Hello,

We supply own-label household appliances to two supermarket chains. We need a round floor robot that sweeps, vacuums and mops, for flats with hard floors, a few thin rugs and pets. We expect to sell 100,000 a year. The chains reopen the price every spring, so we must start at 42 euros or less ex works, without dock and adapter. Each chain also wants its own accent colour without new tools.

The robot has to pass under furniture: at most 90 mm high and 360 mm across, soft bristles aside. Empty, it may weigh 2.0 kg. It should hold 100 g of dirt in at least 300 ml, and 100 ml of water. We want 1,300 Pa of suction, 45 minutes at full suction, a speed of at least 0.2 m/s, and sweeping that reaches 30 mm beyond the body. It must cross floor strips 5 mm high, stop at stairs even in sunlight, and notice furniture before it presses with 3 N.

Our customers won't fetch a screwdriver to empty the dirt, refill the water or clean the filter and cloth. Hair wound round moving parts is our commonest return, so keep it out or make it easy to remove.

Our present dock and adapter stay: 19 V, with a 5.5 x 2.1 mm plug. The dock has two sprung contacts, 70 mm apart and 45 mm from the wall that stops the robot's nose. They press upward and work 6 to 12 mm above the floor. Its beacon is infrared, 38 kHz. Safety is to IEC 60335-2-2, and the battery to IEC 62133.

The maker is a contract appliance factory with sheet metal work, die casting, moulding, turning, printing, welding and assembly lines. It has the usual suppliers of electronics, motors, textiles, rubber, springs and packaging.

Kind regards

# The design

## What the flat asks of the robot

At the mass limit, with dirt and water, the robot weighs 2.2 kg, or 21.6 N. The hardest drive case is the 5 mm strip. A 65 mm wheel meets its edge at an angle whose cosine is 27.5/32.5, so the sine is 0.53. If two wheels carried everything, each would need 10.8 N x 32.5 mm x 0.53 = 0.19 N m. The other cases are hair at every shaft, a bump at full speed, and a hand on the open lid.

## Fitting it under 90 mm

| Question | Chosen | Alternative | Why it loses |
|---|---|---|---|
| Finding the way | gyro and wheel counts | laser turret | About 20 mm of turret leaves 70 mm for a body that needs 78; it also costs most |
| Picking up | plain slot, soft lip, two side brushes | driven roller | Winds up hair and needs another geared motor |
| Wheels | sprung arms | fixed wheels | When the caster or tank rides on a strip, a fixed wheel can lift and spin |
| Battery | three 18650 cells | two cells | 7.4 V x 1.5 Ah / 18 W = 37 minutes |

The bin sits in the middle, between the wheels. Battery and main board are in front of it, the fan behind, and the water tank under the tail. The wheel covers reach 68.3 mm; deck and lid above them set the height of 78 mm. The roller would clean rugs better, but hard floors and hair decide.

## Wheels that follow the floor

Each wheel has a brushed motor and three spur stages, 14:52, 14:52 and 14:60, or 59 to 1. The motor's 2.5 mN m becomes 2.5 x 59 x 0.7 = 0.10 N m, and 80 rpm gives 0.27 m/s. The drive's peak is rated at 0.25 N m, above the 0.19 needed.

The gearbox itself is the arm. It swings 22° about the motor's axis, and the wheel, 51.5 mm behind, drops 51.5 x sin 22° = 19 mm. On the floor the robot's weight holds the arm against a rib over the axle. The spring gives 7.2 N, or 7.2 x 36/51.5 = 5 N at the tyre, but only about 1.1 N at full drop. A finger on the arm then trips a switch, and the motors stop.

The axle runs in two sintered bushes, the outer one inside the wheel. A lip on the case runs inside a ring of the wheel and makes the way in longer for hair. The front caster pulls out by hand.

Each side brush uses the same pinion and cluster gears with a 40-tooth last wheel, 39 to 1. It gives 0.8 mN m x 39 x 0.7 = 0.02 N m. Three tufts dragging with 0.05 N each at 70 mm need half of that.

A screw would keep the hair under a brush until someone fetched a screwdriver, so the hub clips on. The shaft's square end is slit into a core and two tongues, whose barbs click under a ledge in the hub. Each tongue is 5 mm wide, about 0.95 mm thick and 5.2 mm long, and bends 0.3 mm, which strains it by 1.6%. In damp PA6, at 1,400 N/mm², it presses with 3.2 N. Over the barbs' 30° slope, with friction of 0.3, the hub comes off at about 2 x 3.2 x 1.06 = 7 N, or twice that while the PA6 is dry.

## Dirt, air and water

Slot, duct and riser keep one section of 60 x 10 mm. At an estimated 4.9 l/s the air moves at about 8 m/s, with no wide place where dirt drops early. A silicone flap closes the bin's inlet when the fan stops. Air leaves through mesh and pleated paper, so the fan sees clean air.

The 60 mm impeller turns at 13,800 rpm. Its rim runs at 43 m/s, and 1.2 x 43² = 2.2 kPa, of which 1,300 Pa is 59%. That is plausible, but not with full flow: 1,300 Pa x 4.9 l/s = 6.4 W, against 6 mN m x 1,450 rad/s = 8.7 W at the shaft.

The tank is held by magnets. Three felt wicks wet a cloth, whose front is taped up a 30° ramp so that it rides over strips.

## Feeling furniture and stairs

The front half-ring slides back 3 mm. Two sprung levers hold it out, and their paddles clear light gates after about 1 mm. Each spring then gives 0.24 N/mm x 7.5 mm = 1.8 N at half the lever's length, so the bumper presses with 2 x 0.9 = 1.8 N.

Three reflective sensors look down, one ahead of the caster and one ahead of each wheel. They are read with the emitter on and off, so that daylight cancels.

## Materials and processes

At 100,000 a year moulds pay, so nearly every shape carries draft: mostly 1° on walls and 0.6° on ribs.

| Pieces | Material | Process and what it asks |
|---|---|---|
| Shells, lid, chassis, bin, tank, fan housing, wheel gear cases | ABS | Injection moulded; slides for vent, windows and lid hinge |
| Cluster gears, brush cases, levers, caster fork | acetal | Injection moulded; slides well without grease |
| Pinions, last wheels, caster roller | PA6 | Injection moulded; the first and last meshes pair unlike plastics; slides for the brush shafts' barbs |
| Impeller and shroud | PBT-GF30 | Injection moulded, studs staked |
| Sensor windows | PC | Injection moulded; passes infrared |
| Rubbing strips; tank plug | NBR; silicone | Compression moulded |
| Tyres, nozzle lip | TPE | Injection moulded |
| Gaskets, felt, flap, mesh, cloth | foam, felt, silicone, fabric | Die cut; flat blanks |
| Axles, caster stem | steel C10C | Cold headed, zinc plated |
| Springs | spring steel | Coiled |
| Charging pads | brass C260 | Stamped, nickel plated |
| Boards | FR4 | Bought to our layout |

Motors, cells, bushes, pins, latch, switches, magnets, bristles and screws are bought.

## Leads and connectors

Fourteen leads plug into the main board. The three infrared receivers have 1.25 mm connectors and the rest 2 mm, so a receiver can't take a cliff sensor's plug. Leads to the arms and the bumper have slack. The charger ends the charge by itself or on the pack's thermistor, whatever the controller does.

## Building and cleaning it

The chassis takes caster, nozzle, wheel modules, brush drives and fan from above or below. Then come bumper skirt, levers, main board and bumper face. The top shell, complete with lid and bin, closes on six screws from below. Battery, brushes, tank and cloth follow.

The owner pushes the lid, which rises 8 mm at its latch, lifts out the bin and unclips its cover. The filter pulls out and its mesh comes off for washing. The side brushes pull off by hand. The battery does need a screwdriver.

## Check against the brief

- Height 90 mm: met, 78.
- Width 360 mm: met, 325 over the rubbing strip.
- Mass 2.0 kg: to be weighed; 1.8 kg is an estimate from robots of this size.
- Dirt, 100 g in 300 ml: met by volume, about 335 ml ahead of the filter. Only about 160 ml of that lies below the inlet's top, so how well the bin fills beyond that is to be tested.
- Water, 100 ml: missed. The tank holds hardly more when brim-full, and the filler hole's rim hangs 2 mm below its ceiling. That traps about 2 mm x 110 cm² = 22 ml of air, so about 80 ml go in. The tank must become deeper, with a vent at the ceiling.
- Suction, 1,300 Pa: to be tested with the slot closed, as the trade rates it. At full flow the sum above speaks against it; that would take a stronger fan motor.
- Running time, 45 minutes: met with new cells, 11.1 V x 1.5 Ah / 18 W = 55 minutes.
- Speed, 0.2 m/s: met, 0.27.
- Sweeping 30 mm beyond the body: met only at the front corners, 35; missed at the sides, where the tips stop about 7 mm short of the body's widest point, so along a wall only fixed tufts in the rim brush the last strip, and they don't carry its dirt to the slot. To sweep 30 mm out there, the tufts would have to reach 162.5 + 30 - 85 = 107.5 mm from their axis, but the robot's middle is only 85 mm away and the two brushes would tangle. Question to the buyer: is the reach at the front corners enough?
- Strips of 5 mm: to be tested. Torque suffices; grip and the cloth's drag are open.
- Thin rugs: to be tested. The cloth can't lift, so the owner has to take the tank off first.
- Stairs: to be tested, also in sunlight, which cancels only until it saturates a sensor; the sensors' load resistors have to be worked out for that. No sensor looks down behind the wheels, so the controller backs up only along the track that the robot has just driven.
- Bump under 3 N: to be tested, from ahead at 1.8 N plus friction and at the sides at 2.7 N plus friction. A touch at the end of the half-ring turns the bumper about the far arm's pin, 78 mm further forward, until the near light gate clears. The levers resist with 0.9 N x (180 + 56) mm = 212 N mm, and 212/78 = 2.7 N; friction in the arms' slots may use up the rest, and then the levers need softer springs. The blow at full speed is still to be worked out.
- Dock and adapter: met. The pads are 70 mm apart and 9.5 mm up, within the 6 to 12. The contacts land 162.5 - 45 = 117.5 mm ahead of the middle, on pads that run from 104 to 125; the jack takes the plug, and the receivers the beacon's 38 kHz.
- Cleaning without tools: met for bin, filter, tank and cloth.
- Hair: met at the caster and the side brushes, which come off by hand; to be tested at the wheels. Whether the brushes' clips hold when a tuft catches in a rug has to be tested.
- Accent colour: met; only the rubber of three glued strips changes.
- IEC 60335-2-2 and IEC 62133: to be tested.
- 42 euros: not costed. Gyro steering, no roller, brushed drive motors, one pinion and one cluster gear for all four drives, and one gear case for both wheels serve it.

One trade-off remains. Gyro and wheel counts drift, so some floor is covered twice or missed. One hazard stays open: about 7 N on the edge of the open lid tips the robot. The hinge must let the lid give way below that.

The model below doesn't sweep 30 mm out at the sides, and its tank and lid hinge have yet to change. I won't release it until they have, and the buyer has answered about the sides. If the front corners aren't enough, a brush layout has to be worked out that reaches further without tangling.

design.py (build123d, millimetres) builds the pieces and their assembly, and ends with product, the parts list, where each made piece names the folder of its shop programs. Its other words: bodies: what moves as one, the first standing still; joins: how the copies of a body hold; joints: a tree, each at 0 in the pose drawn; stops: copies that meet at the end of a range; couples: gears, screws, belts and cables; followers: pushed along until they touch; rolls: how it runs on the floor; springs: their two ends; cables: drawn only; order: each copy with the way it comes from, and how far; show: about six seconds of the product at work; set: formed after fitting; along: threaded on before the wire is fixed; limbs: a latch, tab or flap that bends as part of its piece; yearly: how many are made in a year; spec: the ratings, loads, sizes and flows of such a product; drives: what moves each axis; tools: tool points with their payload. Part 1 of 4:

FILE: design.py
"""Round sweeping, vacuuming and mopping robot. x points to its right, y forward, z up."""
import math

from build123d import *


CUT = Mode.SUBTRACT
ON_BASE = (Align.CENTER, Align.CENTER, Align.MIN)
HANGING = (Align.CENTER, Align.CENTER, Align.MAX)
SIDES = (1, -1)  # right, left
WALL, THIN = 2, 1.6
DRAFT, RIB_DRAFT = 1, 0.6

# Body
RADIUS, HEIGHT = 160, 78
RIM_Z, CREASE_Z = 28, 73  # foot and top of the white wall
SHOULDER_R = 136  # inner edge of the sloping shoulder
SHELL_END, BUMPER_END = 4, 8  # y of the two sides of the bumper's gaps
BUMPER_PROUD, BUMPER_TRAVEL = 1, 3
STRIP_Z0, STRIP_Z1, STRIP_PROUD = 31, 37, 1.5
SIDE_STRIP_END = -10.5  # degrees from +x; a seam runs on from there down the dark band
VENT_AT, VENT_LENGTH, VENT_SLOTS, VENT_PITCH, VENT_Z = -44, 81, 5, 4.5, 37.6
VENT_MOUTH, VENT_THROAT = 2.9, 1.3
WINDOW_Z, WINDOW_LENGTH, WINDOW_HIGH, WINDOW_BEVEL = 51, 26, 11, 30
WINDOWS_AT = (25, 155, 90)  # the flanks find the dock and the nose steers onto it
LID_R, SEAM_Y, SEAM_GAP, LID_EDGE = 129.5, 74, 0.8, 1.2
LID_Z = HEIGHT - WALL
RING_R0, RING_R1, RING_TOP = 130.5, 135.5, 74
BUTTON_Y, BUTTON_OVAL, BUTTON_DISH, BUTTON_BAR = 99, (24, 9), (27, 11.5), 10
TUFTS_AT = (6.5, -42, -104, -130, 173.5)  # fixed skirting tufts
TUFT_ROOT, TUFT_DIP, TUFT_LENGTH, TUFT_D, TUFT_HOLE = (151, 14), 36, 21.5, 2.6, 2.65

# Deck, lid hinge and bin well
DECK_Z = 71
UNDER_DECK = DECK_Z - WALL
HINGE_Y, HINGE_Z, LID_OPEN, LID_PUSH = 68.9, 73.8, 100, 0.4  # the shut lid is pushed this far in to work its latch
KNUCKLE_X0, KNUCKLE_X1, LUG_T, LUG_HOLE, KNUCKLE_HOLE, HINGE_PIN = 77.6, 88.4, 5, 2.2, 1.98, 22
LUG_TOP = HINGE_Z + 2.8
FINS, TAIL, POCKET_R, STOP_Y = 4, 15.2, 17.6, HINGE_Y - 8  # fins stiffen the lid, and their tails stop it on the rear wall of a pocket
TROUGH_Y = HINGE_Y - 4.8
CATCH, CATCH_BODY, CATCH_DEEP, CATCH_TOP, CATCH_THROW, CATCH_PUSH = (0, -118), (9, 7), 20, 73.6, 8, 1.5  # push-push latch
STRIKE_D, STRIKE_T = 8, 1
LID_PADS, LID_PAD_T = [(49, -8), (-49, -8)], 3  # foam, squeezed to 2.2, holds the bin down and gives when the lid is pushed
RING_PEGS_AT, RING_PEG, RING_SLOT = (45, 90, 135, 225, 270, 315), 2.4, (3, 2.6)
PANEL_SCREWS = [(-70, 88), (70, 88), (-28, 116), (28, 116)]
STEM_X, BUTTON_TRAVEL, FLANGE_Z = 13, 0.25, LID_Z - 1.8
SHELL_SCREWS = [(side * x, y) for x, y in ((106, 79), (100, -49), (72, -92)) for side in SIDES]
SHELL_SEAT = 60  # where the shell's bosses meet the chassis's posts
WELL_Z, RECESS_Z = 29.5, 55.5

# Chassis
FLOOR_Z, FLOOR_R, NOSE_R = 10, 147, 154
FLOOR_TOP = FLOOR_Z + WALL
PILOT, SMALL_PILOT, CLEAR, SMALL_CLEAR = 2.05, 1.75, 2.9, 2.5  # for tapping screws of 2.6 and 2.2
BOSS, SMALL_BOSS, SLEEVE = 5.6, 4.6, 5.2
CLIFFS_AT, CLIFF_R, CLIFF_Z, CLIFF_SCREWS = (90, 24, 156), 145, 17.5, 10.5
BAY_X, BAY_Y0, BAY_Y1, BAY_TOP = 34.3, 54.9, 92.1, 47.7
CELL_R, PACK_LENGTH, BATTERY_PLUG = 9.3, 68, (24, 61)
DOOR_SCREWS = [(side * 43, y) for y in (57, 84) for side in SIDES]
FORK_X, FORKS_Y, FORK_SLOT_Z = -79, (-8, 14), 42  # forks hold the fan's and the switch's leads
PAD_X, PAD_Y0, PAD_Y1, PAD_WIDE, PAD_T, PAD_SCREW_Y = 35, 104, 125, 14, 0.5, 108
POWER_AT, POWER_R, POWER_Z, POWER_WIDE, POWER_HIGH, ROCKER_X, JACK_X = 205, 153.5, 39, 38, 22, -7, 9

# Bumper mechanism
SKIRT_Z, ARM_TOP = RIM_Z + 0.3, 31
ARM_X, ARM_Y = 118, 86
BUMPER_POSTS_AT, BUMPER_POST_R, BUMPER_SEAT = (13, 80, 100, 167), 153, 62
LEVER_X, LEVER_Y, LEVER_Z, LEVER_T = 34, 134, 38.5, 3
LEVER_NOSE, NOSE_D, LEVER_TAIL, LEVER_SPRING_X, LEVER_HALF = (28, 4), 6, 26, 14, 3
PADDLE = (-2.6, 0.9)  # its edges, from the light beam: the beam is free after 1.2 mm of the bumper's 3
LEVER_SPRING = dict(wire=0.4, outer=5.5, active_coils=8, free_length=21, fitted_length=14)

# Gears: both kinds of drive share the pinion and the cluster gear
MODULE, SHIFT, BACKLASH = 0.5, 0.25, 0.1
PINION_TEETH, CLUSTER_TEETH, WHEEL_TEETH, BRUSH_TEETH = 14, 52, 60, 40
STAGE, WHEEL_STAGE, BRUSH_STAGE = (MODULE * (PINION_TEETH + z) / 2 for z in (CLUSTER_TEETH, WHEEL_TEETH, BRUSH_TEETH))
PINION_Z, CLUSTER_Z, OUTPUT_Z = 3, (4, 8.5), 12.2  # from the motor's face
GEAR_FACE, PINION_FACE, OUTPUT_FACE, END_PLAY = 3, 5, 4.3, 0.2
CASE_FLOOR, CASE_DEPTH = 18, 20
PIN_D, PIN_LENGTH, MOTOR_D, MOTOR_SHAFT, MOTOR_SCREWS = 2, 18, 24.4, 2, 8.5
PIN_HOLE, PIN_SLOT, PIN_FLOOR = PIN_D + 0.02, 2.4, 0.9  # in the plates
MOTOR_SEAT, MOTOR_THREAD, LEAD_IN, LEAD_ANGLE = 2.2, 2, 0.4, 35  # screws 4 long enter the cans of the 300 and 370 motors by 1.8

# Wheel modules
WHEEL_D, WHEEL_WIDE, WHEEL_X, HUB_D, TREAD_BLOCKS = 65, 16, 120, 57, 24
AXLE_Z, ARM, ARM_DROP = WHEEL_D / 2, 2 * STAGE + WHEEL_STAGE, 22
MOTOR_X = 90.5  # the motor's face
WHEEL_AT = WHEEL_X - WHEEL_WIDE / 2 - MOTOR_X  # the wheel's inner side, from that face
CASE_SCREWS = [(x, side * y) for x, y in ((-12, 12.6), (ARM + 10.5, 17)) for side in SIDES]
CASE_R0, CASE_R1, TRUNNION_D, COLLAR_D = 15, 18, 8, 28
BUSH_Z = (CASE_FLOOR, 27.5)
SPRING_AT, SPRING_SEAT, FINGER, FINGER_WIDE = 36, 18.5, 25, 5
WHEEL_SPRING = dict(wire=0.6, outer=7.5, active_coils=10, free_length=34, fitted_length=15.5)
COVER_TOP, COVER_STEP, COVER_WALL = 68.3, 53.6, 1.8
COVER_SCREWS, EAR_T, EAR_HIGH = [(122, 44.6), (80, -25), (80, 28)], 3.5, 8
DROP_SWITCH = (96.3, 34.33)  # at the arm's stop the finger lays the lever flat, 5.3 from the holes: the least operating position of a D2F-01L
WHEEL_MOTOR_LENGTH, SMALL_BOARD_T, ENCODER_TAB, TERMINALS = 30.8, 1.2, 17, 8.5
AXLE_D, AXLE_TIP, AXLE_FLATS, AXLE_HEAD = 3.96, 3.4, 7, 2.5

# Side brushes
BRUSH_X, BRUSH_Y, BRUSH_REACH, BRUSH_ARMS, BRUSH_PHASE = 85, 95, 70, 3, 20
BRUSH_MOTOR_Z, BRUSH_TURN, BRUSH_SPAN, BRUSH_CASE_R = 39, 165, 22, 15.8
BRUSH_SCREWS = [(-20, 0), (27.2, 20.2), (27.2, -20.2)]
HUB_R, HUB_Z, HUB_MIDDLE, HUB_TOP, HUB_RIM, SQUARE = 13, 7, 9.6, 13.5, 15.3, 5
HUB_SEAT, HUB_FLOOR = HUB_Z + 1.9, HUB_Z + 3.1
SHAFT_TIP, BARB_X, BARB_ROOM = HUB_Z + 0.4, 2.8, 6.8  # the shaft's barbs click under the hub's seat and lie sunk
BRISTLE_ROOT, BRISTLE_DIP, TUFT_DEPTH = (HUB_R, 11.2), 20, 5.5
DISH_R, DISH_Z = 21, 16  # each hub turns in a dish of the chassis, so that only its cone and the bristles stand out

# Caster
CASTER_Y, TRAIL, ROLLER_D, ROLLER_WIDE, ROLLER_PIN, SOCKET_R, SOCKET_Z = 118, 5, 28, 12, 16, 19.9, 35
STEM_D, STEM_BORE, STEM_TOP, JAW_ROOT, JAW_TOP, JAW_D = 4.6, 4.8, 47, 39.5, 46.5, 4

# Air path
# The fan draws about 4.9 l/s; slot, duct and riser have one section of 60 x 10, where that is 8 m/s
PORT_X, PORT_HALF, INLET_Y, OUTLET_Y, PORT_Z = 30, 5, 28, -47, 30.3
NOZZLE_Z, NOZZLE_SCREWS, NOZZLE_SEAT, NOZZLE_BOSS = 7, [(-36, 12), (0, 12), (36, 12)], 9.3, 8.2
WING, WING_ANGLE = 19, 40  # the lip's wings sweep forward and lead the dirt to the slot
GASKET_WIDE, GASKET_T, GASKET_SET, FOAM_T, FOAM_SET = 4, 4, 2.7, 2, 1.4  # soft skinned foam, 3 kPa: width, then two thicknesses as cut and as squeezed
BIN_Z, BIN_TOP, CHIMNEY_TOP, FILTER_Y, FILTER_T = PORT_Z + GASKET_SET, 70.8, 52, -43.5, 8
BIN_X, BIN_FRONT, BIN_COVER_Z = 70, 45, BIN_TOP + FOAM_SET
LATCH_Y, LATCH_Z, LATCH_WIDES, LATCH_BARB, LATCH_TAB = -14, 62, (8, 13), 0.8, 3.5  # the two latches differ, so the cover fits one way only
GRIP, GRIP_DEEP = (5, 23, -14, 6), 13  # two finger wells in the cover
FLAP_PEGS, FLAP_PEG, FLAP_ROOT, FLAP_LIFT = [(-20, 39), (20, 39)], 3, 36, 60
FAN_X, FAN_Y, FAN_BASE_Z, FAN_ROOF, FAN_EXIT_TOP, FAN_EXIT_R = 15, -100, 27, 44.2, 57.5, 155.7
FAN_SCREWS = [(-31, -100), (44, -69), (56, -104)]
IMPELLER_R, EYE_R, BLADES, SHROUD_ANGLE, SHROUD_T, SHROUD_Z, BACK_Z = 30, 13, 7, 20, 1.4, 29.2, 40.8
NOSE_Z, NOSE_T, FAN_SHAFT, FAN_VENT = 27.2, 1.2, 11, 3.5
SEAL_R, SEAL_T, SEAL_AT, SEAL_Z, SILL_Z = 157.9, 3, (-68, -26), (31, 63), 35.5  # foam between the fan's outlet and the vent

# Water tank and mop
TANK_R, TANK_FRONT, TANK_Z, TANK_TOP, TANK_WALL = 129, -48, 4, 16.4, 1.5
RAMP_ANGLE, RAMP_LENGTH, DIRECTOR = 30, 17, 0.4
TANK_POSTS = [(-45, -72), (35, -72), (60, -100), (-60, -103)]
CLOTH_T, TAPE_T, TAPE, FRONT_TAPE = 4.5, 0.5, (40, 20), (200, 12)  # the tank presses the cloth's pile 0.5 into the floor
TANK_MAGNETS, FILLER = [(92, -70), (-92, -70)], (-10, -100)
WICKS, TAPES = [(-65, -72), (0, -72), (65, -72)], [(-30, -104), (30, -104)]

# Main board
BOARD_X, BOARD_Y0, BOARD_Y1, BOARD_Z, BOARD_T = 60, 49, 117, 52, 1.6
BOARD_TOP = BOARD_Z + BOARD_T
BOARD_SCREWS = [(side * x, y) for x, y in ((47, 70), (23, 104)) for side in SIDES]
SOCKET_DEEP, UPRIGHT_DEEP, PICOBLADE_DEEP, SOCKET_HIGH, TACT_HIGH = 7.6, 6, 5.5, 4.8, 9.5
JST_PH, PICOBLADE = (2, 2, SOCKET_HIGH, 2.5), (1.25, 1.5, 3.5, 1)  # pitch, end pin to flank, height, and how far the plug stands out
RECEIVER_LEADS = ("left eye", "front eye", "right eye")  # Molex PicoBlade 53048, so that they can't be swapped with the cliff sensors' leads; all others are JST PH
SOCKETS = {  # side entry: ways, the middle of the mouth, and the way it faces
    "power": (6, -BOARD_X, 58, 180), "fan": (4, -BOARD_X, 71.5, 180),
    "left wheel": (7, -BOARD_X, 86, 180), "left brush": (2, -BOARD_X, 100, 180), "left cliff": (3, -BOARD_X, 109, 180),
    "right wheel": (7, BOARD_X, 86, 0), "right brush": (2, BOARD_X, 100, 0), "right cliff": (3, BOARD_X, 109, 0),
    "left eye": (3, -44, BOARD_Y1, 90), "front cliff": (3, -7, BOARD_Y1, 90), "pads": (2, 7, BOARD_Y1, 90), "front eye": (3, 18, BOARD_Y1, 90), "right eye": (3, 44, BOARD_Y1, 90)}
BATTERY_WAYS, RECEIVER_WAYS = 5, SOCKETS["front eye"][0]
PH_WAYS = {name: ways for name, (ways, *_) in SOCKETS.items() if name not in RECEIVER_LEADS}


# ---------------------------------------------------------------- drawing aids
def polar(r, angle):
    return r * math.cos(math.radians(angle)), r * math.sin(math.radians(angle))


def slope(angle):
    return math.tan(math.radians(angle))


def oblong(x0, x1, y0, y1, r=0):
    return [(x0, y0, r), (x1, y0, r), (x1, y1, r), (x0, y1, r)]


def centred(length, width, r=0):
    return oblong(-length / 2, length / 2, -width / 2, width / 2, r)


def handed(corners, side):
    return [(side * x, *rest) for x, *rest in corners]


def belt(*circles):
    """The corners of a band laid anticlockwise round circles (x, y, radius)."""
    normals = [math.degrees(math.atan2(b[1] - a[1], b[0] - a[0]) - math.acos((a[2] - b[2]) / math.dist(a[:2], b[:2])))
               for a, b in zip(circles, circles[1:] + circles[:1])]
    corners = []
    for k, (x, y, r) in enumerate(circles):
        wrap = (normals[k] - normals[k - 1]) % 360
        parts = 1 + (wrap > 170)
        for part in range(parts):
            dx, dy = polar(r / math.cos(math.radians(wrap / parts / 2)), normals[k - 1] + wrap * (part + 0.5) / parts)
            corners.append((x + dx, y + dy, r))
    return corners


def segment(radius, chord, r):
    """The corners of the part of a disc that lies behind y = chord, its two tips rounded."""
    x = math.sqrt((radius - r + 0.01) ** 2 - (chord - r) ** 2)
    return belt((x, chord - r, r), (-x, chord - r, r), (0, 0, radius))


def headings(corners):
    """For each corner: its point, its radius, the way in, the way out and the turn between them."""
    points = [Vector(c[0], c[1]) for c in corners]
    for k, point in enumerate(points):
        come, go = (point - points[k - 1]).normalized(), (points[(k + 1) % len(points)] - point).normalized()
        yield point, corners[k][2] if len(corners[k]) > 2 else 0, come, go, math.atan2(come.cross(go).Z, come.dot(go))


def grown(corners, grow):
    """Corners (x, y) or (x, y, radius), offset outward."""
    hand, out = math.copysign(1, sum(turn for *_, turn in headings(corners))), []
    for point, r, come, go, turn in headings(corners):
        point += Vector(come.Y + go.Y, -come.X - go.X) * (hand * grow / (1 + come.dot(go)))
        out.append((point.X, point.Y, r and max(r + grow * math.copysign(1, turn * hand), 0.3)))
    return out


def outline(corners, z=0, grow=0):
    """A sketch at height z through rounded corners."""
    bends = []
    for point, r, come, go, turn in headings(grown(corners, grow)):
        point += Vector(0, 0, z)
        reach = r * math.tan(abs(turn) / 2)
        bends.append((point - come * reach, point + (go - come).normalized() * (r / math.cos(turn / 2) - r), point + go * reach))
    edges = []
    for (start, middle, end), following in zip(bends, bends[1:] + bends[:1]):
        if (end - start).length > 1e-6:
            edges.append(Edge.make_three_point_arc(start, middle, end))
        if (following[0] - end).length > 1e-6:
            edges.append(Edge.make_line(end, following[0]))
    return Face(Wire(edges))


def slab(corners, z0, z1, grow=0, mode=Mode.ADD):
    """An outline extruded from z0 to z1."""
    return add(extrude(outline(corners, z0, grow), z1 - z0, dir=(0, 0, 1), mode=Mode.PRIVATE), mode=mode)


def drafted(corners, z0, z1, grow=0, mode=Mode.ADD, draft=DRAFT):
    """An outline that has its size at z0 and widens toward z1 by the draft."""
    ends = [outline(corners, z0, grow), outline(corners, z1, grow + abs(z1 - z0) * slope(draft))]
    return add(loft(ends, ruled=True, mode=Mode.PRIVATE), mode=mode)


def posts(spots, d, z0, z1, mode=Mode.ADD, draft=RIB_DRAFT):
    """Round posts or cored holes that have the diameter d at z0 and widen toward z1 by the draft."""
    high = abs(z1 - z0)
    ends = [Plane((x, y, z0), x_dir=(1, 0, 0), z_dir=(0, 0, z1 - z0)) for x, y in spots]
    return add([Solid.make_cone(d / 2, d / 2 + high * slope(draft), high, end) if draft else Solid.make_cylinder(d / 2, high, end) for end in ends], mode=mode)


def holes(spots, d, z0, z1):
    """Straight holes: clearance holes, pin holes and seats."""
    return posts(spots, d, z0, z1, CUT, 0)


def pilots(spots, d, mouth, floor):
    """Cored holes for tapping screws, which have the diameter d halfway down."""
    return posts(spots, d - abs(mouth - floor) * slope(RIB_DRAFT), floor, mouth, CUT)


def lead_ins(spots, d, mouth, way):
    """Chamfers the mouths of holes that run from there up (1) or down (-1)."""
    return posts(spots, d, mouth + way * LEAD_IN, mouth, CUT, LEAD_ANGLE)


def turned(corners, start=0, arc=360, mode=Mode.ADD):
    """A section of (radius, z) corners revolved about z."""
    return add(revolve(Rot(Z=start) * (Plane.XZ * outline(corners)), Axis.Z, arc, mode=Mode.PRIVATE), mode=mode)


def facing(angle, r=0, z=0):
    """An upright plane that looks outward at that angle round the body: its x is level, its y points up."""
    return Plane((*polar(r, angle), z), x_dir=(*polar(1, angle + 90), 0), z_dir=(*polar(1, angle), 0))


def teeth(count, z=0):
    """The sketch of an involute spur gear with a tooth on +x. Pinions are shifted out and wheels in."""
    shift = SHIFT if count == PINION_TEETH else -SHIFT
    pitch, pressure = MODULE * count / 2, math.radians(20)
    base, root, tip = pitch * math.cos(pressure), pitch + MODULE * (shift - 1.25), pitch + MODULE * (shift + 1)
    involute = lambda a: math.tan(a) - a
    thick = MODULE * (math.pi / 2 + 2 * shift * math.tan(pressure)) - BACKLASH / 2
    half = lambda r: math.degrees(thick / 2 / pitch + involute(pressure) - involute(math.acos(min(base / r, 1))))
    foot, edges = max(base, root), []
    for k in range(count):
        at = lambda r, side, tooth=k: (*polar(r, 360 * tooth / count + side * half(r)), z)
        for side in SIDES:
            edges.append(Edge.make_three_point_arc(at(foot, side), at((foot + tip) / 2, side), at(tip, side)))
            if root < foot:
                edges.append(Edge.make_line(at(root, side), at(foot, side)))
        edges += [Edge.make_line(at(tip, -1), at(tip, 1)), Edge.make_line(at(root, 1), at(root, -1, k + 1))]
    return Face(Wire.combine(edges)[0])


def hexagon(flats):
    return [polar(flats / math.sqrt(3), 60 * k) for k in range(6)]


# ---------------------------------------------------------------- outlines and places that pieces share
CENTRE = [(0, 0)]
BIN = [(-BIN_X, -57, 6), (BIN_X, -57, 6), (BIN_X, 22, 6), (47, BIN_FRONT, 6), (-47, BIN_FRONT, 6), (-BIN_X, 22, 6)]
LUGS = [(KNUCKLE_X0 - 0.2 - LUG_T, KNUCKLE_X0 - 0.2), (KNUCKLE_X1 + 0.2, KNUCKLE_X1 + 0.2 + LUG_T)]
LID_FRONT = SEAM_Y - SEAM_GAP / 2
LUG_POCKETS = [handed(oblong(x0 - 0.2, x1 + 0.2, HINGE_Y - 5, LID_FRONT), side) for x0, x1 in ((LUGS[0][0] - 0.4, LUGS[0][1]), (LUGS[1][0], LUGS[1][1] + 0.4)) for side in SIDES]
PORT = oblong(-PORT_X, PORT_X, -PORT_HALF, PORT_HALF, 4)
WHEEL_WELL = [(86.5, -35, 2), (130, -35, 2), (130, 38, 2), (111.2, 38, 2.5), (111.2, 71, 2), (86.5, 71, 2)]
BAY = oblong(-BAY_X, BAY_X, BAY_Y0, BAY_Y1, 1)
DOOR_SIDE = [(48, 51, 3), (48, 63, 3), (39, 63, 2.5), (39, 78, 2.5), (48, 78, 3), (48, 96, 3)]
DOOR = DOOR_SIDE + handed(DOOR_SIDE, -1)[::-1]
CHANNEL = [(-36, -35, 4), (-36, -62, 10), (-4, -118, 14), (36, -118, 14), (36, -35, 4)]  # from the bin's outlet to the fan's eye
VOLUTE = [(33, -128, 2.8), (50, -110, 20), (50, -63, 34), (-26, -63, 38), (-26, -142, 40), (45, -142, 60), (69, -137, 3), (110, -160), (165, -65)]
TANK, TANK_BAY = segment(TANK_R, TANK_FRONT, 8), segment(TANK_R, TANK_FRONT + 4.5, 8)  # the cloth's front edge ends inside the bay
SOCKET = [(SOCKET_R, FLOOR_Z), (SOCKET_R - 0.2, 17), (15, SOCKET_Z)]
GEAR_CASE = belt((0, 0, CASE_R0), (ARM, 0, CASE_R1))
WHEEL_TRAIN = [(0, 0), (STAGE, 0), (2 * STAGE, 0), (ARM, 0)]  # motor, two clusters, output
KITE_X = (BRUSH_STAGE ** 2 - STAGE ** 2 + BRUSH_SPAN ** 2) / (2 * BRUSH_SPAN)
KITE_Y = math.sqrt(BRUSH_STAGE ** 2 - KITE_X ** 2)
BRUSH_TRAIN = [(KITE_X, -KITE_Y), (BRUSH_SPAN, 0), (KITE_X, KITE_Y), (0, 0)]
BRUSH_CASE = belt(*[(x, y, BRUSH_CASE_R) for x, y in BRUSH_TRAIN])
BRUSH_MOTOR_TURN = math.degrees(math.atan2(KITE_Y, BRUSH_SPAN - KITE_X)) + 90  # its screws stand clear of the first cluster
SHOULDER = [(RADIUS - 0.8, CREASE_Z, 1), (147, HEIGHT - 0.4, 50), (SHOULDER_R + 0.1, HEIGHT, 1)]
UNDER_SHOULDER = [(SHOULDER_R + 2.1, LID_Z), (146.6, LID_Z - 0.4, 45), (RADIUS - 2.8, CREASE_Z - 1.5, 0.6)]
SHELL_SKIN = [(RADIUS, RIM_Z), *SHOULDER, (SHOULDER_R, DECK_Z), (0, DECK_Z)]
BUMPER_SKIN = [(r + BUMPER_PROUD, *rest) for r, *rest in [(RADIUS - 0.1, STRIP_Z1), *SHOULDER, (SHOULDER_R, RING_TOP + 0.6)]]
TONGUE_R = RADIUS - 1.3  # the face that the orange strips are glued to


def arm_place(side):
    """A wheel module: its origin is the motor's face, x runs back to the axle and z outboard."""
    return Location(Plane((side * MOTOR_X, ARM, AXLE_Z), x_dir=(0, -1, 0), z_dir=(side, 0, 0)))


def brush_place(side):
    """A brush drive: its origin is the output's axis at the motor's face, and z points down."""
    x, y = polar(1, BRUSH_TURN)
    return Location(Plane((side * BRUSH_X, BRUSH_Y, BRUSH_MOTOR_Z), x_dir=(side * x, y, 0), z_dir=(0, 0, -1)))


def cliff_place(angle):
    return Rot(Z=angle - 90) * Pos(0, CLIFF_R, 0)


def tuft_place(angle, root, dip):
    """A tuft leaves its hole at root (radius, z), outward and dipping."""
    return Location(facing(angle, *root)) * Rot(X=dip)


def spot(place, x=0, y=0, z=0):
    return tuple((place * Pos(x, y, z)).position)


BRUSH_BOSSES = [spot(brush_place(side), x, y)[:2] for side in SIDES for x, y in BRUSH_SCREWS]
CLIFF_BOSSES = [spot(cliff_place(angle), side * CLIFF_SCREWS)[:2] for angle in CLIFFS_AT for side in SIDES]
COVER_BOSSES = [corner for side in SIDES for corner in handed(COVER_SCREWS, side)]
BUMPER_POSTS = [polar(BUMPER_POST_R, angle) for angle in BUMPER_POSTS_AT]
RING_PEGS = [polar((RING_R0 + RING_R1) / 2, angle) for angle in RING_PEGS_AT]
ARM_PINS, LEVER_PINS, STEMS, PAD_SCREWS, BRUSH_AXES = ([(side * x, y) for side in SIDES] for x, y in ((ARM_X, ARM_Y), (LEVER_X, LEVER_Y), (STEM_X, BUTTON_Y), (PAD_X, PAD_SCREW_Y), (BRUSH_X, BRUSH_Y)))


# ---------------------------------------------------------------- the skin
def end_cut(y, z, behind=False):
    """Cuts a half ring off square to y; the end face leans back from the height z downward, for draft."""
    way = -1 if behind else 1
    with Locations(Plane.YZ):
        slab([(y, z), (y - way * z * slope(RIB_DRAFT), 0), (way * 200, 0), (way * 200, 100), (y, 100)], -200, 200, mode=CUT)


def vent_slots():
    """Five louvre slots that flare outward, so that the eye meets their white sills."""
    inner, outer = RADIUS - 2.6, RADIUS + 0.1
    span = math.degrees(VENT_LENGTH / RADIUS)
    with BuildPart() as slots:
        for z in (VENT_Z + k * VENT_PITCH for k in range(VENT_SLOTS)):
            turned([(inner - 0.6, z - VENT_THROAT / 2 + 0.1), (outer, z - VENT_MOUTH / 2), (outer, z + VENT_MOUTH / 2), (inner - 0.6, z + VENT_THROAT / 2 - 0.1)], VENT_AT - span / 2 - 2, span + 4)
        with Locations(*[facing(VENT_AT, 0, VENT_Z + k * VENT_PITCH) for k in range(VENT_SLOTS)]):
            drafted(oblong(-VENT_LENGTH / 2, VENT_LENGTH / 2, -1.7, 1.7, 1.6), RADIUS - 10, RADIUS + 1, mode=Mode.INTERSECT)
    return slots.part


def tail_pocket(side, top, grow=0):
    """The room that the lid's tails swing down into."""
    with BuildPart(mode=Mode.PRIVATE) as pocket:
        drafted(handed(oblong(KNUCKLE_X0 - 0.45, KNUCKLE_X1 + 0.45, STOP_Y, HINGE_Y + 22), side), top, 50, grow, draft=-RIB_DRAFT)
        with Locations(Plane.YZ):
            posts([(HINGE_Y, HINGE_Z)], 2 * (POCKET_R + grow), -100, 100, Mode.INTERSECT, 0)
    return pocket.part


def make_top_shell(drilled=True):
    with BuildPart() as shell:
        turned([*SHELL_SKIN, (0, UNDER_DECK), (SHOULDER_R + WALL, UNDER_DECK), *UNDER_SHOULDER, (RADIUS - WALL, RIM_Z)])
        end_cut(SHELL_END, HEIGHT)
        posts(CENTRE, 2 * RING_R1, UNDER_DECK, DECK_Z, draft=0)  # the deck runs on inside the bumper
        notch_y = polar(RADIUS, SIDE_STRIP_END)[1]
        with Locations(Plane.YZ):  # notches for the side strips
            slab([(notch_y - 0.2, RIM_Z - 1), (20, RIM_Z - 1), (20, STRIP_Z1), (notch_y, STRIP_Z1, 4)], -200, 200, mode=CUT)
        add(vent_slots(), mode=CUT)
        with Locations(facing(POWER_AT, RADIUS, POWER_Z)):  # opening for switch and jack
            slab([(-16.3, -12), (16.3, -12), (16, 8, 2), (-16, 8, 2)], -5, 2, mode=CUT)
        with Locations(Rot(Z=POWER_AT)):  # a rib keeps the switch panel down
            drafted(oblong(POWER_R - 3, RADIUS - 2, -0.5, 0.5), POWER_Z + POWER_HIGH / 2 + 0.1, CREASE_Z - 2, draft=RIB_DRAFT)
        # bin well, recesses for the cover's latches and the trough for the lid's edge
        recess = oblong(-82, 82, -30, 2, 6)
        trough = [(-116, TROUGH_Y, 1), (116, TROUGH_Y, 1), (109.5, 76, 1), (-109.5, 76, 1)]
        drafted(BIN, DECK_Z, WELL_Z, 2.5, draft=-DRAFT)
        drafted(recess, DECK_Z, RECESS_Z - 1.8, 1.8, draft=-DRAFT)
        drafted(trough, DECK_Z, 66, 1.8, draft=-DRAFT)
        drafted(BIN, DECK_Z, WELL_Z + 1.8, 0.7, CUT, -DRAFT)
        drafted(recess, DECK_Z, RECESS_Z, 0, CUT, -DRAFT)
        drafted(trough, DECK_Z, 67.8, 0, CUT, -DRAFT)
        with Locations((0, INLET_Y), (0, OUTLET_Y)):
            slab(PORT, WELL_Z, WELL_Z + 1.8, 4.8, CUT)
        lug = [(HINGE_Y - 14, DECK_Z), (TROUGH_Y - 0.4, UNDER_DECK), (TROUGH_Y - 0.4, 67.8), (HINGE_Y + 2.3, 67.8), (HINGE_Y + 2.22, LUG_TOP, 2.1), (HINGE_Y - 2.2, LUG_TOP, 4)]
        for side in SIDES:  # hinge lugs stand on either side of a pocket, which a rib ties to the well
            add(tail_pocket(side, DECK_Z, 1.8) - drafted(trough, DECK_Z, 67.8, 0, Mode.PRIVATE, -DRAFT))
            drafted(handed(oblong(KNUCKLE_X0 - 2, KNUCKLE_X0 - 0.8, 3, STOP_Y - 1), side), 61, UNDER_DECK, draft=RIB_DRAFT)
            with Locations(Plane.YZ):
                for x0, x1 in LUGS:
                    slab(lug, side * x0, side * x1)
                if drilled:
                    holes([(HINGE_Y, HINGE_Z)], LUG_HOLE, side * LUGS[0][0], side * LUGS[1][1])
            add(tail_pocket(side, LUG_TOP), mode=CUT)
        posts(SHELL_SCREWS, BOSS, SHELL_SEAT, UNDER_DECK)
        pilots(SHELL_SCREWS, PILOT, SHELL_SEAT, UNDER_DECK)
        posts(RING_PEGS, 4.9, UNDER_DECK - 2, UNDER_DECK, draft=0)
        with BuildSketch(Plane.XY.offset(DECK_Z)):  # radial slots centre the trim ring, however it and the shell shrink
            with Locations(*[Pos(*peg) * Rot(Z=angle) for peg, angle in zip(RING_PEGS, RING_PEGS_AT)]):
                SlotOverall(*RING_SLOT)
        extrude(amount=-WALL - 2, mode=CUT)
        holes(PANEL_SCREWS, SMALL_CLEAR, UNDER_DECK, DECK_Z)
        posts(STEMS, 9, HEIGHT - 2.5, DECK_Z, draft=DRAFT)  # collars keep the buttons in their openings while the shell is off
        posts(STEMS, 6.6, HEIGHT - 2.5, UNDER_DECK, CUT, DRAFT)
        with Locations(CATCH):  # the cut-out of the lid's latch
            slab(centred(*CATCH_BODY), UNDER_DECK, DECK_Z, 0.1, CUT)
    return shell.part


def window_plug(z0, z1, grow=0):
    """The bevelled oval of a sensor window; z points outward from the body's radius."""
    oval = oblong(-WINDOW_LENGTH / 2, WINDOW_LENGTH / 2, -WINDOW_HIGH / 2, WINDOW_HIGH / 2, WINDOW_HIGH / 2 - 0.5)
    with BuildPart(mode=Mode.PRIVATE) as plug:
        drafted(oval, z0, z1, grow + z0 * slope(WINDOW_BEVEL), draft=WINDOW_BEVEL)
    return plug.part


def make_bumper():
    inside = [(r + BUMPER_PROUD, *rest) for r, *rest in [(SHOULDER_R + WALL, RING_TOP + 0.6), *UNDER_SHOULDER, (RADIUS - 2.1, STRIP_Z1)]]
    with BuildPart() as bumper:
        turned(BUMPER_SKIN + inside)
        end_cut(BUMPER_END, HEIGHT, behind=True)
        with Locations(*[facing(angle, RADIUS, WINDOW_Z) for angle in WINDOWS_AT]):
            add(window_plug(-3, 2), mode=CUT)
        posts(BUMPER_POSTS, BOSS, BUMPER_SEAT, CREASE_Z + 1.6)
        pilots(BUMPER_POSTS, PILOT, BUMPER_SEAT, CREASE_Z - 0.5)
        x, y = LEVER_X + LEVER_NOSE[0], LEVER_Y + LEVER_NOSE[1] + NOSE_D / 2
        for side in SIDES:  # ribs that the levers press on
            drafted(handed(oblong(x - 0.8, x + 0.8, y + 0.03, 146.3), side), LEVER_Z - 0.2, CREASE_Z - 0.5, draft=RIB_DRAFT)
    return bumper.part


def make_bumper_skirt():
    with BuildPart() as skirt:
        turned([(RADIUS - 0.6, 21, 0.6), (RADIUS + 0.58, STRIP_Z0 - 1.4), (RADIUS + 0.6, STRIP_Z0), (TONGUE_R + 0.03, STRIP_Z0), (TONGUE_R - 0.05, STRIP_Z1 + 1), (TONGUE_R - 1.8, STRIP_Z1 + 1),
                (TONGUE_R - 2, ARM_TOP), (NOSE_R - 1, ARM_TOP), (NOSE_R - 1, SKIRT_Z), (RADIUS - 2.4, SKIRT_Z), (RADIUS - 2.2, 21)])
        with Locations(Plane.YZ):
            slab([(BUMPER_END + 0.3, 0), (BUMPER_END, STRIP_Z0), (BUMPER_END + 0.3, 60), (-200, 60), (-200, 0)], -200, 200, mode=CUT)
        for side in SIDES:  # slotted arms
            slab(handed([(ARM_X - 6, ARM_Y - 7, 5.5), (ARM_X + 6, ARM_Y - 7, 5.5), (ARM_X + 6, 97), (ARM_X - 6, 110)], side), SKIRT_Z, ARM_TOP)
        with BuildSketch(Plane.XY.offset(SKIRT_Z)):
            with Locations(*[(x, y + BUMPER_TRAVEL / 2) for x, y in ARM_PINS]):
                SlotOverall(SLEEVE + BUMPER_TRAVEL, SLEEVE + 0.4, rotation=90)
        extrude(amount=ARM_TOP - SKIRT_Z, mode=CUT)
        posts(BUMPER_POSTS, 8.4, BUMPER_SEAT, SKIRT_Z)
        posts(BUMPER_POSTS, 5.4, BUMPER_SEAT - WALL, SKIRT_Z, CUT)
        holes(BUMPER_POSTS, CLEAR, BUMPER_SEAT - WALL, BUMPER_SEAT)
    return skirt.part


def strip_section(r):
    """A rubbing strip that stands proud of a wall of radius r."""
    return [(TONGUE_R, STRIP_Z0), (r + STRIP_PROUD - 0.4, STRIP_Z0, 1), (r + STRIP_PROUD + 0.1, (STRIP_Z0 + STRIP_Z1) / 2, 8), (r + STRIP_PROUD - 0.4, STRIP_Z1, 1), (TONGUE_R, STRIP_Z1)]


def make_bumper_strip():
    end = math.degrees(math.asin((BUMPER_END - 0.5) / RADIUS))
    with BuildPart() as strip:
        turned(strip_section(RADIUS + BUMPER_PROUD), end, 180 - 2 * end)
    return strip.part


def make_side_strip(side=1):
    notch_y = polar(RADIUS, SIDE_STRIP_END)[1] + 0.2
    with BuildPart() as strip:
        turned(strip_section(RADIUS), SIDE_STRIP_END - 2, 20)
        with Locations(Plane.YZ):
            slab([(notch_y, STRIP_Z0 - 1), (SHELL_END + 0.3, STRIP_Z0 - 1), (SHELL_END + 0.3, STRIP_Z1 + 0.1), (notch_y, STRIP_Z1 + 0.1, 4.4)], 100, 200, mode=Mode.INTERSECT)
        if side < 0:
            mirror(about=Plane.YZ, mode=Mode.REPLACE)
    return strip.part


def make_right_side_strip():
    return make_side_strip(1)


def make_left_side_strip():
    return make_side_strip(-1)


def make_sensor_window():
    """Glued on its bevel into the bumper's opening, a little sunk. Its grey resin passes infrared."""
    return window_plug(-1.8, -0.2, -0.02)


def make_trim_ring():
    with BuildPart() as ring:
        turned([(RING_R0, DECK_Z), (RING_R1, DECK_Z), (RING_R1, RING_TOP, 0.8), (RING_R0, RING_TOP, 0.8)])
        slab([(-115, HINGE_Y - 4), (115, HINGE_Y - 4), (107.5, SEAM_Y + 4.5), (-107.5, SEAM_Y + 4.5)], DECK_Z, RING_TOP, mode=CUT)  # room for the open lid
        posts(RING_PEGS, RING_PEG, DECK_Z - 3, DECK_Z, draft=0)
    return ring.part


def top_disc(y0, y1):
    """The part of the top disc between two chords, its edges rounded."""
    with BuildPart() as disc:
        with BuildSketch(Plane.XY.offset(LID_Z)):
            Circle(LID_R)
            with Locations((0, (y0 + y1) / 2)):
                Rectangle(3 * LID_R, y1 - y0, mode=Mode.INTERSECT)
        extrude(amount=WALL)
        fillet(disc.edges().group_by(Axis.Z)[-1].filter_by(GeomType.CIRCLE), LID_EDGE)
    return disc.part


def tail_pad(depth):
    """The point of the shut lid that meets the pocket's rear wall that far under the hinge when the lid is open."""
    on_wall = Vector(STOP_Y - HINGE_Y + (LUG_TOP - HINGE_Z + depth) * slope(RIB_DRAFT), -depth)
    return tuple(Vector(HINGE_Y, HINGE_Z) + on_wall.rotate(Axis.Z, LID_OPEN))[:2]


def make_lid():
    with BuildPart() as lid:
        add(top_disc(-RADIUS, LID_FRONT))
        fillet(lid.edges().filter_by(Axis.X).sort_by(Axis.Z)[-1], LID_EDGE / 2)
        rim = DECK_Z + (HINGE_Y + 125.1) * slope(LID_PUSH)
        turned([(124.1, rim), (125.1, rim), (125.2, LID_Z), (124, LID_Z)], 152, 236)  # meets the deck when the lid is pushed
        posts([CATCH], STRIKE_D + 2.4, CATCH_TOP + 0.3, LID_Z)
        holes([CATCH], STRIKE_D + 0.1, CATCH_TOP, CATCH_TOP + STRIKE_T)
        holes([CATCH], STRIKE_D - 1.5, CATCH_TOP + STRIKE_T, LID_Z)
        knuckle = [(HINGE_Y - 2.8, HINGE_Z - 2.8, 2.7), (HINGE_Y + 2.8, HINGE_Z - 2.8, 2.7), (HINGE_Y + 2.9, LID_Z), (HINGE_Y - 2.9, LID_Z)]
        tip, low = tail_pad(TAIL), DECK_Z + 0.4
        fin = [(-76, LID_Z), (-64, low + 1), (STOP_Y - 0.5, low), (HINGE_Y, HINGE_Z - 7.1, 5), tail_pad(TAIL - 3), tip, (tip[0] - 0.1, LID_Z - 0.4), (LID_FRONT, LID_Z - 0.4), (LID_FRONT, LID_Z)]
        for side in SIDES:
            with Locations(Plane.YZ):
                slab(knuckle, side * (KNUCKLE_X0 + 0.3), side * (KNUCKLE_X1 - 0.3))
                profile = slab(fin, side * 70, side * 95, mode=Mode.PRIVATE)
            for k in range(FINS):
                x = KNUCKLE_X0 + 0.75 + k * (KNUCKLE_X1 - KNUCKLE_X0 - 1.5) / (FINS - 1)
                add(profile & drafted(handed(oblong(x - 0.6, x + 0.6, -90, 90), side), HINGE_Z - 8, LID_Z, mode=Mode.PRIVATE, draft=RIB_DRAFT))
            with Locations(Plane.YZ):
                posts([(HINGE_Y, HINGE_Z)], 3.3, side * (KNUCKLE_X1 - 0.5), side * KNUCKLE_X1, draft=0)  # a collar runs against the outer lug
                holes([(HINGE_Y, HINGE_Z)], KNUCKLE_HOLE, side * KNUCKLE_X0, side * KNUCKLE_X1)  # takes the pin's grooves; its plain ends turn in the lugs
                lead_ins([(HINGE_Y, HINGE_Z)], KNUCKLE_HOLE, side * KNUCKLE_X1, -side)
        for pocket in LUG_POCKETS:
            slab(pocket, LID_Z, LID_Z + 1, mode=CUT)
    return lid.part


LID_PAD = centred(34, 14, 1)


def make_lid_pad():
    with BuildPart() as pad:
        slab(LID_PAD, 0, LID_PAD_T)
    return pad.part


def button_face(grow=0, z=0):
    """The right-hand half of the button oval."""
    with BuildSketch(Plane.XY.offset(z), mode=Mode.PRIVATE) as face:
        Ellipse(BUTTON_OVAL[0] + grow, BUTTON_OVAL[1] + grow)
        with Locations((BUTTON_BAR / 2 - grow, 0)):
            Rectangle(40, 40, align=(Align.MIN, Align.CENTER), mode=Mode.INTERSECT)
        fillet(face.vertices().group_by(Axis.X)[0], 1 + grow)
    return face.sketch


def make_front_panel():
    with BuildPart() as panel:
        add(top_disc(SEAM_Y + SEAM_GAP / 2, RADIUS))
        chamfer(panel.edges().filter_by(Axis.X).sort_by(Axis.Z)[0], 1.1)  # the lid's edge dips past it
        for depth in (0, 0.5):  # the dish round the buttons
            with BuildSketch(Plane.XY.offset(HEIGHT - depth)):
                with Locations((0, BUTTON_Y)):
                    Ellipse(BUTTON_DISH[0] - 2 * depth, BUTTON_DISH[1] - 2 * depth)
        loft(mode=CUT)
        opening = extrude(button_face(0.3, LID_Z), WALL, mode=Mode.PRIVATE)
        with Locations(Pos(0, BUTTON_Y), Pos(0, BUTTON_Y) * Rot(Z=180)):
            add(opening, mode=CUT)
        turned([(124.1, DECK_Z), (125.1, DECK_Z), (125.2, LID_Z), (124, LID_Z)], 48, 84)
        posts(PANEL_SCREWS, SMALL_BOSS - 0.2, DECK_Z, LID_Z)
        pilots(PANEL_SCREWS, SMALL_PILOT, DECK_Z, LID_Z + 0.3)
    return panel.part


def make_button():
    """The right-hand cap, about the middle of the oval; the left one is the same piece turned round."""
    stem, seat = [(STEM_X, 0)], BOARD_TOP + TACT_HIGH
    with BuildPart() as button:
        extrude(button_face(0, FLANGE_Z + 1.2), HEIGHT - FLANGE_Z - 1.2)
        chamfer(button.edges().group_by(Axis.Z)[-1], 0.3)
        extrude(button_face(1.2, FLANGE_Z), 1.2)  # the flange stays 0.6 clear of the panel
        extrude(button_face(-0.9, FLANGE_Z), HEIGHT - 1.5 - FLANGE_Z, mode=CUT)
        posts(stem, 5.7, seat - 1.5, HEIGHT - 1.5)  # stands on the switch's plunger
        posts(stem, 3.7, seat, seat - 1.5, CUT, 15)
        posts(stem, 2.4, HEIGHT - 1.5, seat, CUT)
    return button.part


def chassis_skin(inset=0):
    """The chassis's tray as a solid; its nose is set back so that the bumper can give."""
    cone = FLOOR_R - FLOOR_Z - inset * math.sqrt(2)  # radius less height along the sloping rim
    floor = [(0, FLOOR_Z + inset), (cone + FLOOR_Z + inset, FLOOR_Z + inset)]
    tail = RADIUS - 1 - 1.4 * inset
    with BuildPart() as tray:
        turned([*floor, (tail, tail - cone), (tail + 0.2, RIM_Z), (0, RIM_Z)])
        drafted(oblong(-200, 200, SHELL_END - inset, 200), RIM_Z, 0, mode=CUT, draft=RIB_DRAFT)
        turned([*floor, (NOSE_R - inset - 0.2, NOSE_R - inset - 0.2 - cone), (NOSE_R - inset, RIM_Z), (0, RIM_Z)])
    return tray.part


def stem_boss():
    """The caster's bearing. Two jaws, freed by slits, click into the stem's groove, so that the caster pulls out for cleaning."""
    bore, neck = STEM_BORE / 2, STEM_TOP - 2
    with BuildPart(mode=Mode.PRIVATE) as boss:
        turned([(bore, SOCKET_Z + WALL), (4.3, SOCKET_Z + WALL), (4.2, neck), (bore, neck)])
        for angle in (0, 180):
            turned([(bore, neck), (4.2, neck), (4.15, STEM_TOP), (bore, STEM_TOP), (JAW_D / 2, JAW_TOP), (JAW_D / 2, neck + 1.1)], angle - 35, 70)
        with Locations(*[Rot(Z=angle + way * 35) for angle in (0, 180) for way in SIDES]):
            drafted(oblong(1, 6, -0.5, 0.5), JAW_ROOT, STEM_TOP, mode=CUT, draft=RIB_DRAFT)
    return boss.part

def make_chassis(drilled=True):
    with BuildPart() as chassis:
        add(chassis_skin())
        room = chassis_skin(WALL)
        add(room - posts(BUMPER_POSTS, 10.4, RIM_Z, FLOOR_Z, Mode.PRIVATE), mode=CUT)
        posts(BUMPER_POSTS, 7, RIM_Z, FLOOR_Z, CUT)  # flutes let the driver reach the bumper's screws
        lip_r, end = RADIUS - 3.6, math.degrees(math.asin((SHELL_END - 0.3) / RADIUS))
        turned([(lip_r, RIM_Z), (RADIUS - WALL - 0.3, RIM_Z), (RADIUS - WALL - 0.4, RIM_Z + 2.5), (lip_r + 0.1, RIM_Z + 2.5)], 180 - end, 180 + 2 * end)  # locates the shell
        riser = [(lip_r, RIM_Z), (RADIUS - 0.8, RIM_Z), (RADIUS - 0.8, STRIP_Z0), (TONGUE_R, STRIP_Z0), (TONGUE_R, STRIP_Z1 - 0.2), (lip_r + 0.2, STRIP_Z1 - 0.2)]
        for start in (SIDE_STRIP_END + 1.2, 180 - end):  # the rim rises behind the side strips
            turned(riser, start, end - SIDE_STRIP_END - 1.2)
        for angle in (SIDE_STRIP_END, 180 - SIDE_STRIP_END):  # the seam under each side strip's end
            with Locations(Rot(Z=angle)):
                drafted(oblong(RADIUS - 1.4, RADIUS + 2, -0.5, 0.5), RIM_Z, 19, mode=CUT, draft=RIB_DRAFT)
        roof = TANK_TOP + WALL
        drafted(TANK_BAY, roof, FLOOR_TOP, 0.5 + WALL)
        drafted(CHANNEL, FAN_BASE_Z - GASKET_SET, FLOOR_TOP, THIN, draft=RIB_DRAFT)
        channel = drafted(CHANNEL, FAN_BASE_Z, FLOOR_TOP, mode=Mode.PRIVATE, draft=-RIB_DRAFT)
        add(channel - drafted(TANK_BAY, roof, FLOOR_TOP, 0.5 + WALL, Mode.PRIVATE), mode=CUT)
        posts(TANK_MAGNETS, 13, TANK_TOP + 4.5, roof)
        posts(FAN_SCREWS, BOSS, FAN_BASE_Z, roof)
        with Locations((0, INLET_Y)):  # intake duct
            drafted(PORT, PORT_Z, FLOOR_TOP, 2.5, draft=RIB_DRAFT)
        with Locations(*BRUSH_AXES):
            turned([(0, FLOOR_TOP), (DISH_R + 0.5, FLOOR_TOP), (DISH_R - 5, DISH_Z + 1.8), (0, DISH_Z + 1.8)])
        # battery bay and its door's rebate, caster socket, wheel wells
        drafted(DOOR, FLOOR_TOP + THIN, FLOOR_TOP, 0.3 + THIN)
        drafted(BAY, BAY_TOP + WALL, FLOOR_TOP, WALL, draft=RIB_DRAFT)
        with Locations((0, CASTER_Y)):
            turned([(0, FLOOR_TOP), (SOCKET_R + WALL - 0.1, FLOOR_TOP), (SOCKET[1][0] + WALL, SOCKET[1][1]), (SOCKET[2][0] + 1.5, SOCKET_Z + WALL), (0, SOCKET_Z + WALL)])
            add(stem_boss())
        for side in SIDES:
            drafted(handed(WHEEL_WELL, side), AXLE_Z, FLOOR_TOP, COVER_WALL, draft=RIB_DRAFT)
        posts(COVER_BOSSES, BOSS, AXLE_Z, FLOOR_TOP)
        with Locations(*[(FORK_X, y) for y in FORKS_Y]):
            drafted(oblong(-5, 5, -0.7, 0.7), FORK_SLOT_Z + 9, FLOOR_TOP, draft=RIB_DRAFT)
            drafted(oblong(-6.5, -4, -0.7, 0.7), AXLE_Z - 1, FLOOR_TOP, draft=RIB_DRAFT)
            drafted(oblong(-2.2, 2.2, -2, 2), FORK_SLOT_Z, FORK_SLOT_Z + 9, mode=CUT, draft=RIB_DRAFT)
        # cliff sensor pockets, tuft pads, the switch panel's slotted posts
        with Locations(*[cliff_place(angle) for angle in CLIFFS_AT]):
            drafted(oblong(-6, 6, -4.4, 3.4, 1), CLIFF_Z, FLOOR_TOP, 1.3, draft=RIB_DRAFT)
        posts(CLIFF_BOSSES, SMALL_BOSS - 0.4, CLIFF_Z, FLOOR_TOP - 1)
        for angle in TUFTS_AT:
            turned([(FLOOR_R - 2.8, FLOOR_TOP), (FLOOR_R + 0.5, FLOOR_TOP), (FLOOR_R + 5.8, 18), (FLOOR_R + 2.4, 18.5)], angle - 1.4, 2.8)
        with Locations(Rot(Z=POWER_AT)):
            for side in SIDES:
                y0, y1 = sorted((side * (POWER_WIDE / 2 - 2), side * (POWER_WIDE / 2 + 1.6)))
                drafted(oblong(POWER_R - 3.4, POWER_R + 1.6, y0, y1), POWER_Z + 5, 20.5, draft=RIB_DRAFT)
            drafted(oblong(POWER_R - WALL - 0.1, POWER_R + 0.1, -POWER_WIDE / 2 - 0.1, POWER_WIDE / 2 + 0.1), POWER_Z - POWER_HIGH / 2, POWER_Z + 5, mode=CUT, draft=RIB_DRAFT)
        # posts, cored from below
        cored = [(BOARD_SCREWS, BOARD_Z), (BRUSH_BOSSES, BRUSH_MOTOR_Z - 2 * WALL), (ARM_PINS, SKIRT_Z), (LEVER_PINS, LEVER_Z)]
        for spots, z in cored:
            posts(spots, 6.6, z, FLOOR_TOP - 1, draft=DRAFT)
        posts(ARM_PINS, SLEEVE, ARM_TOP + 0.3, SKIRT_Z, draft=0)
        posts(LEVER_PINS, SLEEVE, LEVER_Z + LEVER_T + 0.3, LEVER_Z, draft=0)
        posts(SHELL_SCREWS, 8.4, SHELL_SEAT, FLOOR_TOP)
        posts(DOOR_SCREWS + NOZZLE_SCREWS, BOSS, FLOOR_Z + 11.2, FLOOR_TOP)
        posts(NOZZLE_SCREWS, NOZZLE_BOSS + 3.4, NOZZLE_SEAT + 2 * WALL, FLOOR_TOP)
        posts(PAD_SCREWS, SMALL_BOSS, FLOOR_Z + 8, FLOOR_TOP)
        spring_x, spring_y = LEVER_X + LEVER_SPRING_X, LEVER_Y - LEVER_HALF - LEVER_SPRING["fitted_length"]
        trough = LEVER_Z + LEVER_T / 2 - LEVER_SPRING["outer"] / 2 - 0.1
        with Locations((spring_x, spring_y), (-spring_x, spring_y)):  # seats of the lever springs
            drafted(oblong(-4.6, 4.6, -1.8, 7, 1), trough + 6, FLOOR_TOP, draft=RIB_DRAFT)
            drafted(oblong(-3, 3, 0, 9), trough, trough + 6, mode=CUT, draft=RIB_DRAFT)
            drafted(oblong(-2.8, 2.8, 0, 5.2, 1), trough - WALL, FLOOR_Z, mode=CUT, draft=RIB_DRAFT)
        # pockets and holes
        drafted(TANK_BAY, TANK_TOP, FLOOR_Z, 0.5, CUT)
        holes(TANK_MAGNETS, 10.1, TANK_TOP, TANK_TOP + 3)
        with Locations((0, INLET_Y)):
            drafted(PORT, PORT_Z, FLOOR_Z, mode=CUT, draft=RIB_DRAFT)
        posts(NOZZLE_SCREWS, NOZZLE_BOSS + 0.2, NOZZLE_SEAT + WALL, FLOOR_Z, CUT)  # the nozzle's bosses locate it here
        slab(DOOR, FLOOR_Z, FLOOR_Z + THIN, 0.3, CUT)
        drafted(BAY, BAY_TOP, FLOOR_Z, mode=CUT, draft=RIB_DRAFT)
        with Locations(BATTERY_PLUG):  # the battery is unplugged through this window
            slab(oblong(-8.5, 8.5, -4.3, 4.3, 1), BAY_TOP, BAY_TOP + WALL, mode=CUT)
        with Locations((0, CASTER_Y)):
            turned([(0, FLOOR_Z), *SOCKET, (0, SOCKET_Z)], mode=CUT)
            holes(CENTRE, STEM_BORE, SOCKET_Z, SOCKET_Z + WALL)
            lead_ins(CENTRE, STEM_BORE, SOCKET_Z, 1)
        for side in SIDES:
            drafted(handed(WHEEL_WELL, side), AXLE_Z, FLOOR_Z, mode=CUT, draft=-RIB_DRAFT)
            pivot_seats(side)
        with Locations(*[cliff_place(angle) for angle in CLIFFS_AT]):
            drafted(oblong(-6, 6, -3.4, 3.4, 1), CLIFF_Z, FLOOR_Z, mode=CUT, draft=RIB_DRAFT)
        for spots, z in cored:
            posts(spots, 3.4, z - 10.5, FLOOR_Z, CUT, DRAFT)
        pilots(COVER_BOSSES, PILOT, AXLE_Z, AXLE_Z - 9.3)
        for spots, z in ((BOARD_SCREWS, BOARD_Z), (BRUSH_BOSSES, BRUSH_MOTOR_Z - 2 * WALL), (FAN_SCREWS, FAN_BASE_Z), (ARM_PINS, ARM_TOP + 0.3), (LEVER_PINS, LEVER_Z + LEVER_T + 0.3)):
            pilots(spots, PILOT, z, z - 9)
        posts(COVER_BOSSES, 2.8, AXLE_Z - 10.8, FLOOR_Z, CUT)
        pilots(CLIFF_BOSSES, SMALL_PILOT, CLIFF_Z, CLIFF_Z - 6)
        posts(SHELL_SCREWS, 5.4, SHELL_SEAT - WALL, FLOOR_Z, CUT)
        holes(SHELL_SCREWS, CLEAR, SHELL_SEAT - WALL, SHELL_SEAT)
        pilots(DOOR_SCREWS + NOZZLE_SCREWS, PILOT, FLOOR_Z, FLOOR_Z + 10)
        pilots(PAD_SCREWS, SMALL_PILOT, FLOOR_Z, FLOOR_Z + 6.8)
        with Locations(*BRUSH_AXES):
            turned([(0, FLOOR_Z), (DISH_R, FLOOR_Z), (DISH_R - 5.8, DISH_Z), (0, DISH_Z)], mode=CUT)
        holes(BRUSH_AXES, 12, DISH_Z, DISH_Z + 1.8)
        with Locations((PAD_X, PAD_Y1), (-PAD_X, PAD_Y1)):  # slots for the pads' solder tags
            slab(oblong(-2.3, 2.3, -0.4, 1.8), FLOOR_Z, FLOOR_TOP, mode=CUT)
        if drilled:
            add(tuft_holes(), mode=CUT)
    return chassis.part


def tuft_holes():
    """Drilled through the sloping rim after moulding."""
    return [tuft_place(angle, TUFT_ROOT, TUFT_DIP) * Solid.make_cylinder(TUFT_HOLE / 2, 8.5, Plane((0, 0, -7))) for angle in TUFTS_AT]


def pivot_seats(side):
    """Chassis and wheel cover each hold half of the two bores that a wheel module swings in."""
    with Locations(arm_place(side)):
        holes(CENTRE, COLLAR_D + 0.4, -7, -3)
        holes(CENTRE, TRUNNION_D + 0.3, CASE_DEPTH, CASE_DEPTH + 4)


def tuft(length, wide, root, bend=0):
    """Nylon filaments, fused at the root and fanning out along z; the floor bends their tip up by so much."""
    def section(part):
        half, lift = (TUFT_D + (wide - TUFT_D) * part) / 2, bend * part ** 2 * (3 - part) / 2
        return outline(oblong(-half, half, lift - TUFT_D / 2, lift + TUFT_D / 2, 1.2), 0.5 + (length - 0.5) * part)
    with BuildPart() as bristles:
        loft([section(part) for part in ((0, 0.2, 0.45, 0.7, 1) if bend else (0, 1))], ruled=True)
        posts(CENTRE, TUFT_D, -root, 0.5, draft=0)
        with Locations(Plane.XZ):  # gaps between the strands
            for k in (-0.3, -0.1, 0.1, 0.3):
                slab([(k * (TUFT_D + 0.4 * (wide - TUFT_D)), 0.4 * length), (k * wide + 0.2, length + 0.1), (k * wide - 0.2, length + 0.1)], -20, 20, mode=CUT)
    return bristles.part


def make_skirting_tuft():
    return tuft(TUFT_LENGTH, 11, 4)


def make_brush_tuft():
    """Straight as bought; the floor bends it."""
    tip = Vector(BRUSH_REACH - BRISTLE_ROOT[0], TUFT_D / 2 - BRISTLE_ROOT[1]).rotate(Axis.Z, BRISTLE_DIP)
    return tuft(tip.X, 12, TUFT_DEPTH - 0.3, tip.Y)


# ---------------------------------------------------------------- gears and their cases
def make_motor_pinion():
    """Pressed on until the shaft meets the floor of its bore."""
    with BuildPart() as pinion:
        extrude(teeth(PINION_TEETH), PINION_FACE + 1, dir=(0, 0, 1))
        holes(CENTRE, MOTOR_SHAFT - 0.04, 0, PINION_FACE)
        lead_ins(CENTRE, MOTOR_SHAFT - 0.04, 0, 1)
    return pinion.part


def make_cluster_gear():
    with BuildPart() as gear:
        extrude(teeth(CLUSTER_TEETH), GEAR_FACE, dir=(0, 0, 1))
        turned([(3, 0), (10.3, 0), (10, 1.2), (3.3, 1.2)], mode=CUT)
        extrude(teeth(PINION_TEETH, GEAR_FACE), PINION_FACE, dir=(0, 0, 1))
        holes(CENTRE, PIN_D + 0.12, 0, GEAR_FACE + PINION_FACE)
        lead_ins(CENTRE, PIN_D + 0.12, GEAR_FACE + PINION_FACE, -1)
    return gear.part


def output_wheel(count, hub_r):
    """A last wheel, webbed, with a collar that runs against its bearing."""
    rim = MODULE * count / 2 - 2.5
    extrude(teeth(count), OUTPUT_FACE, dir=(0, 0, 1))
    turned([(hub_r, 0), (rim, 0), (rim - 0.3, 2.3), (hub_r + 0.3, 2.3)], mode=CUT)
    posts(CENTRE, 2 * hub_r + 1, OUTPUT_FACE, CASE_FLOOR - END_PLAY - OUTPUT_Z, draft=0)


def make_wheel_gear():
    with BuildPart() as gear:
        output_wheel(WHEEL_TEETH, 3.7)
        holes(CENTRE, AXLE_TIP - 0.05, 0, CASE_FLOOR - OUTPUT_Z)
        lead_ins(CENTRE, AXLE_TIP - 0.05, AXLE_SHOULDER, -1)
    return gear.part
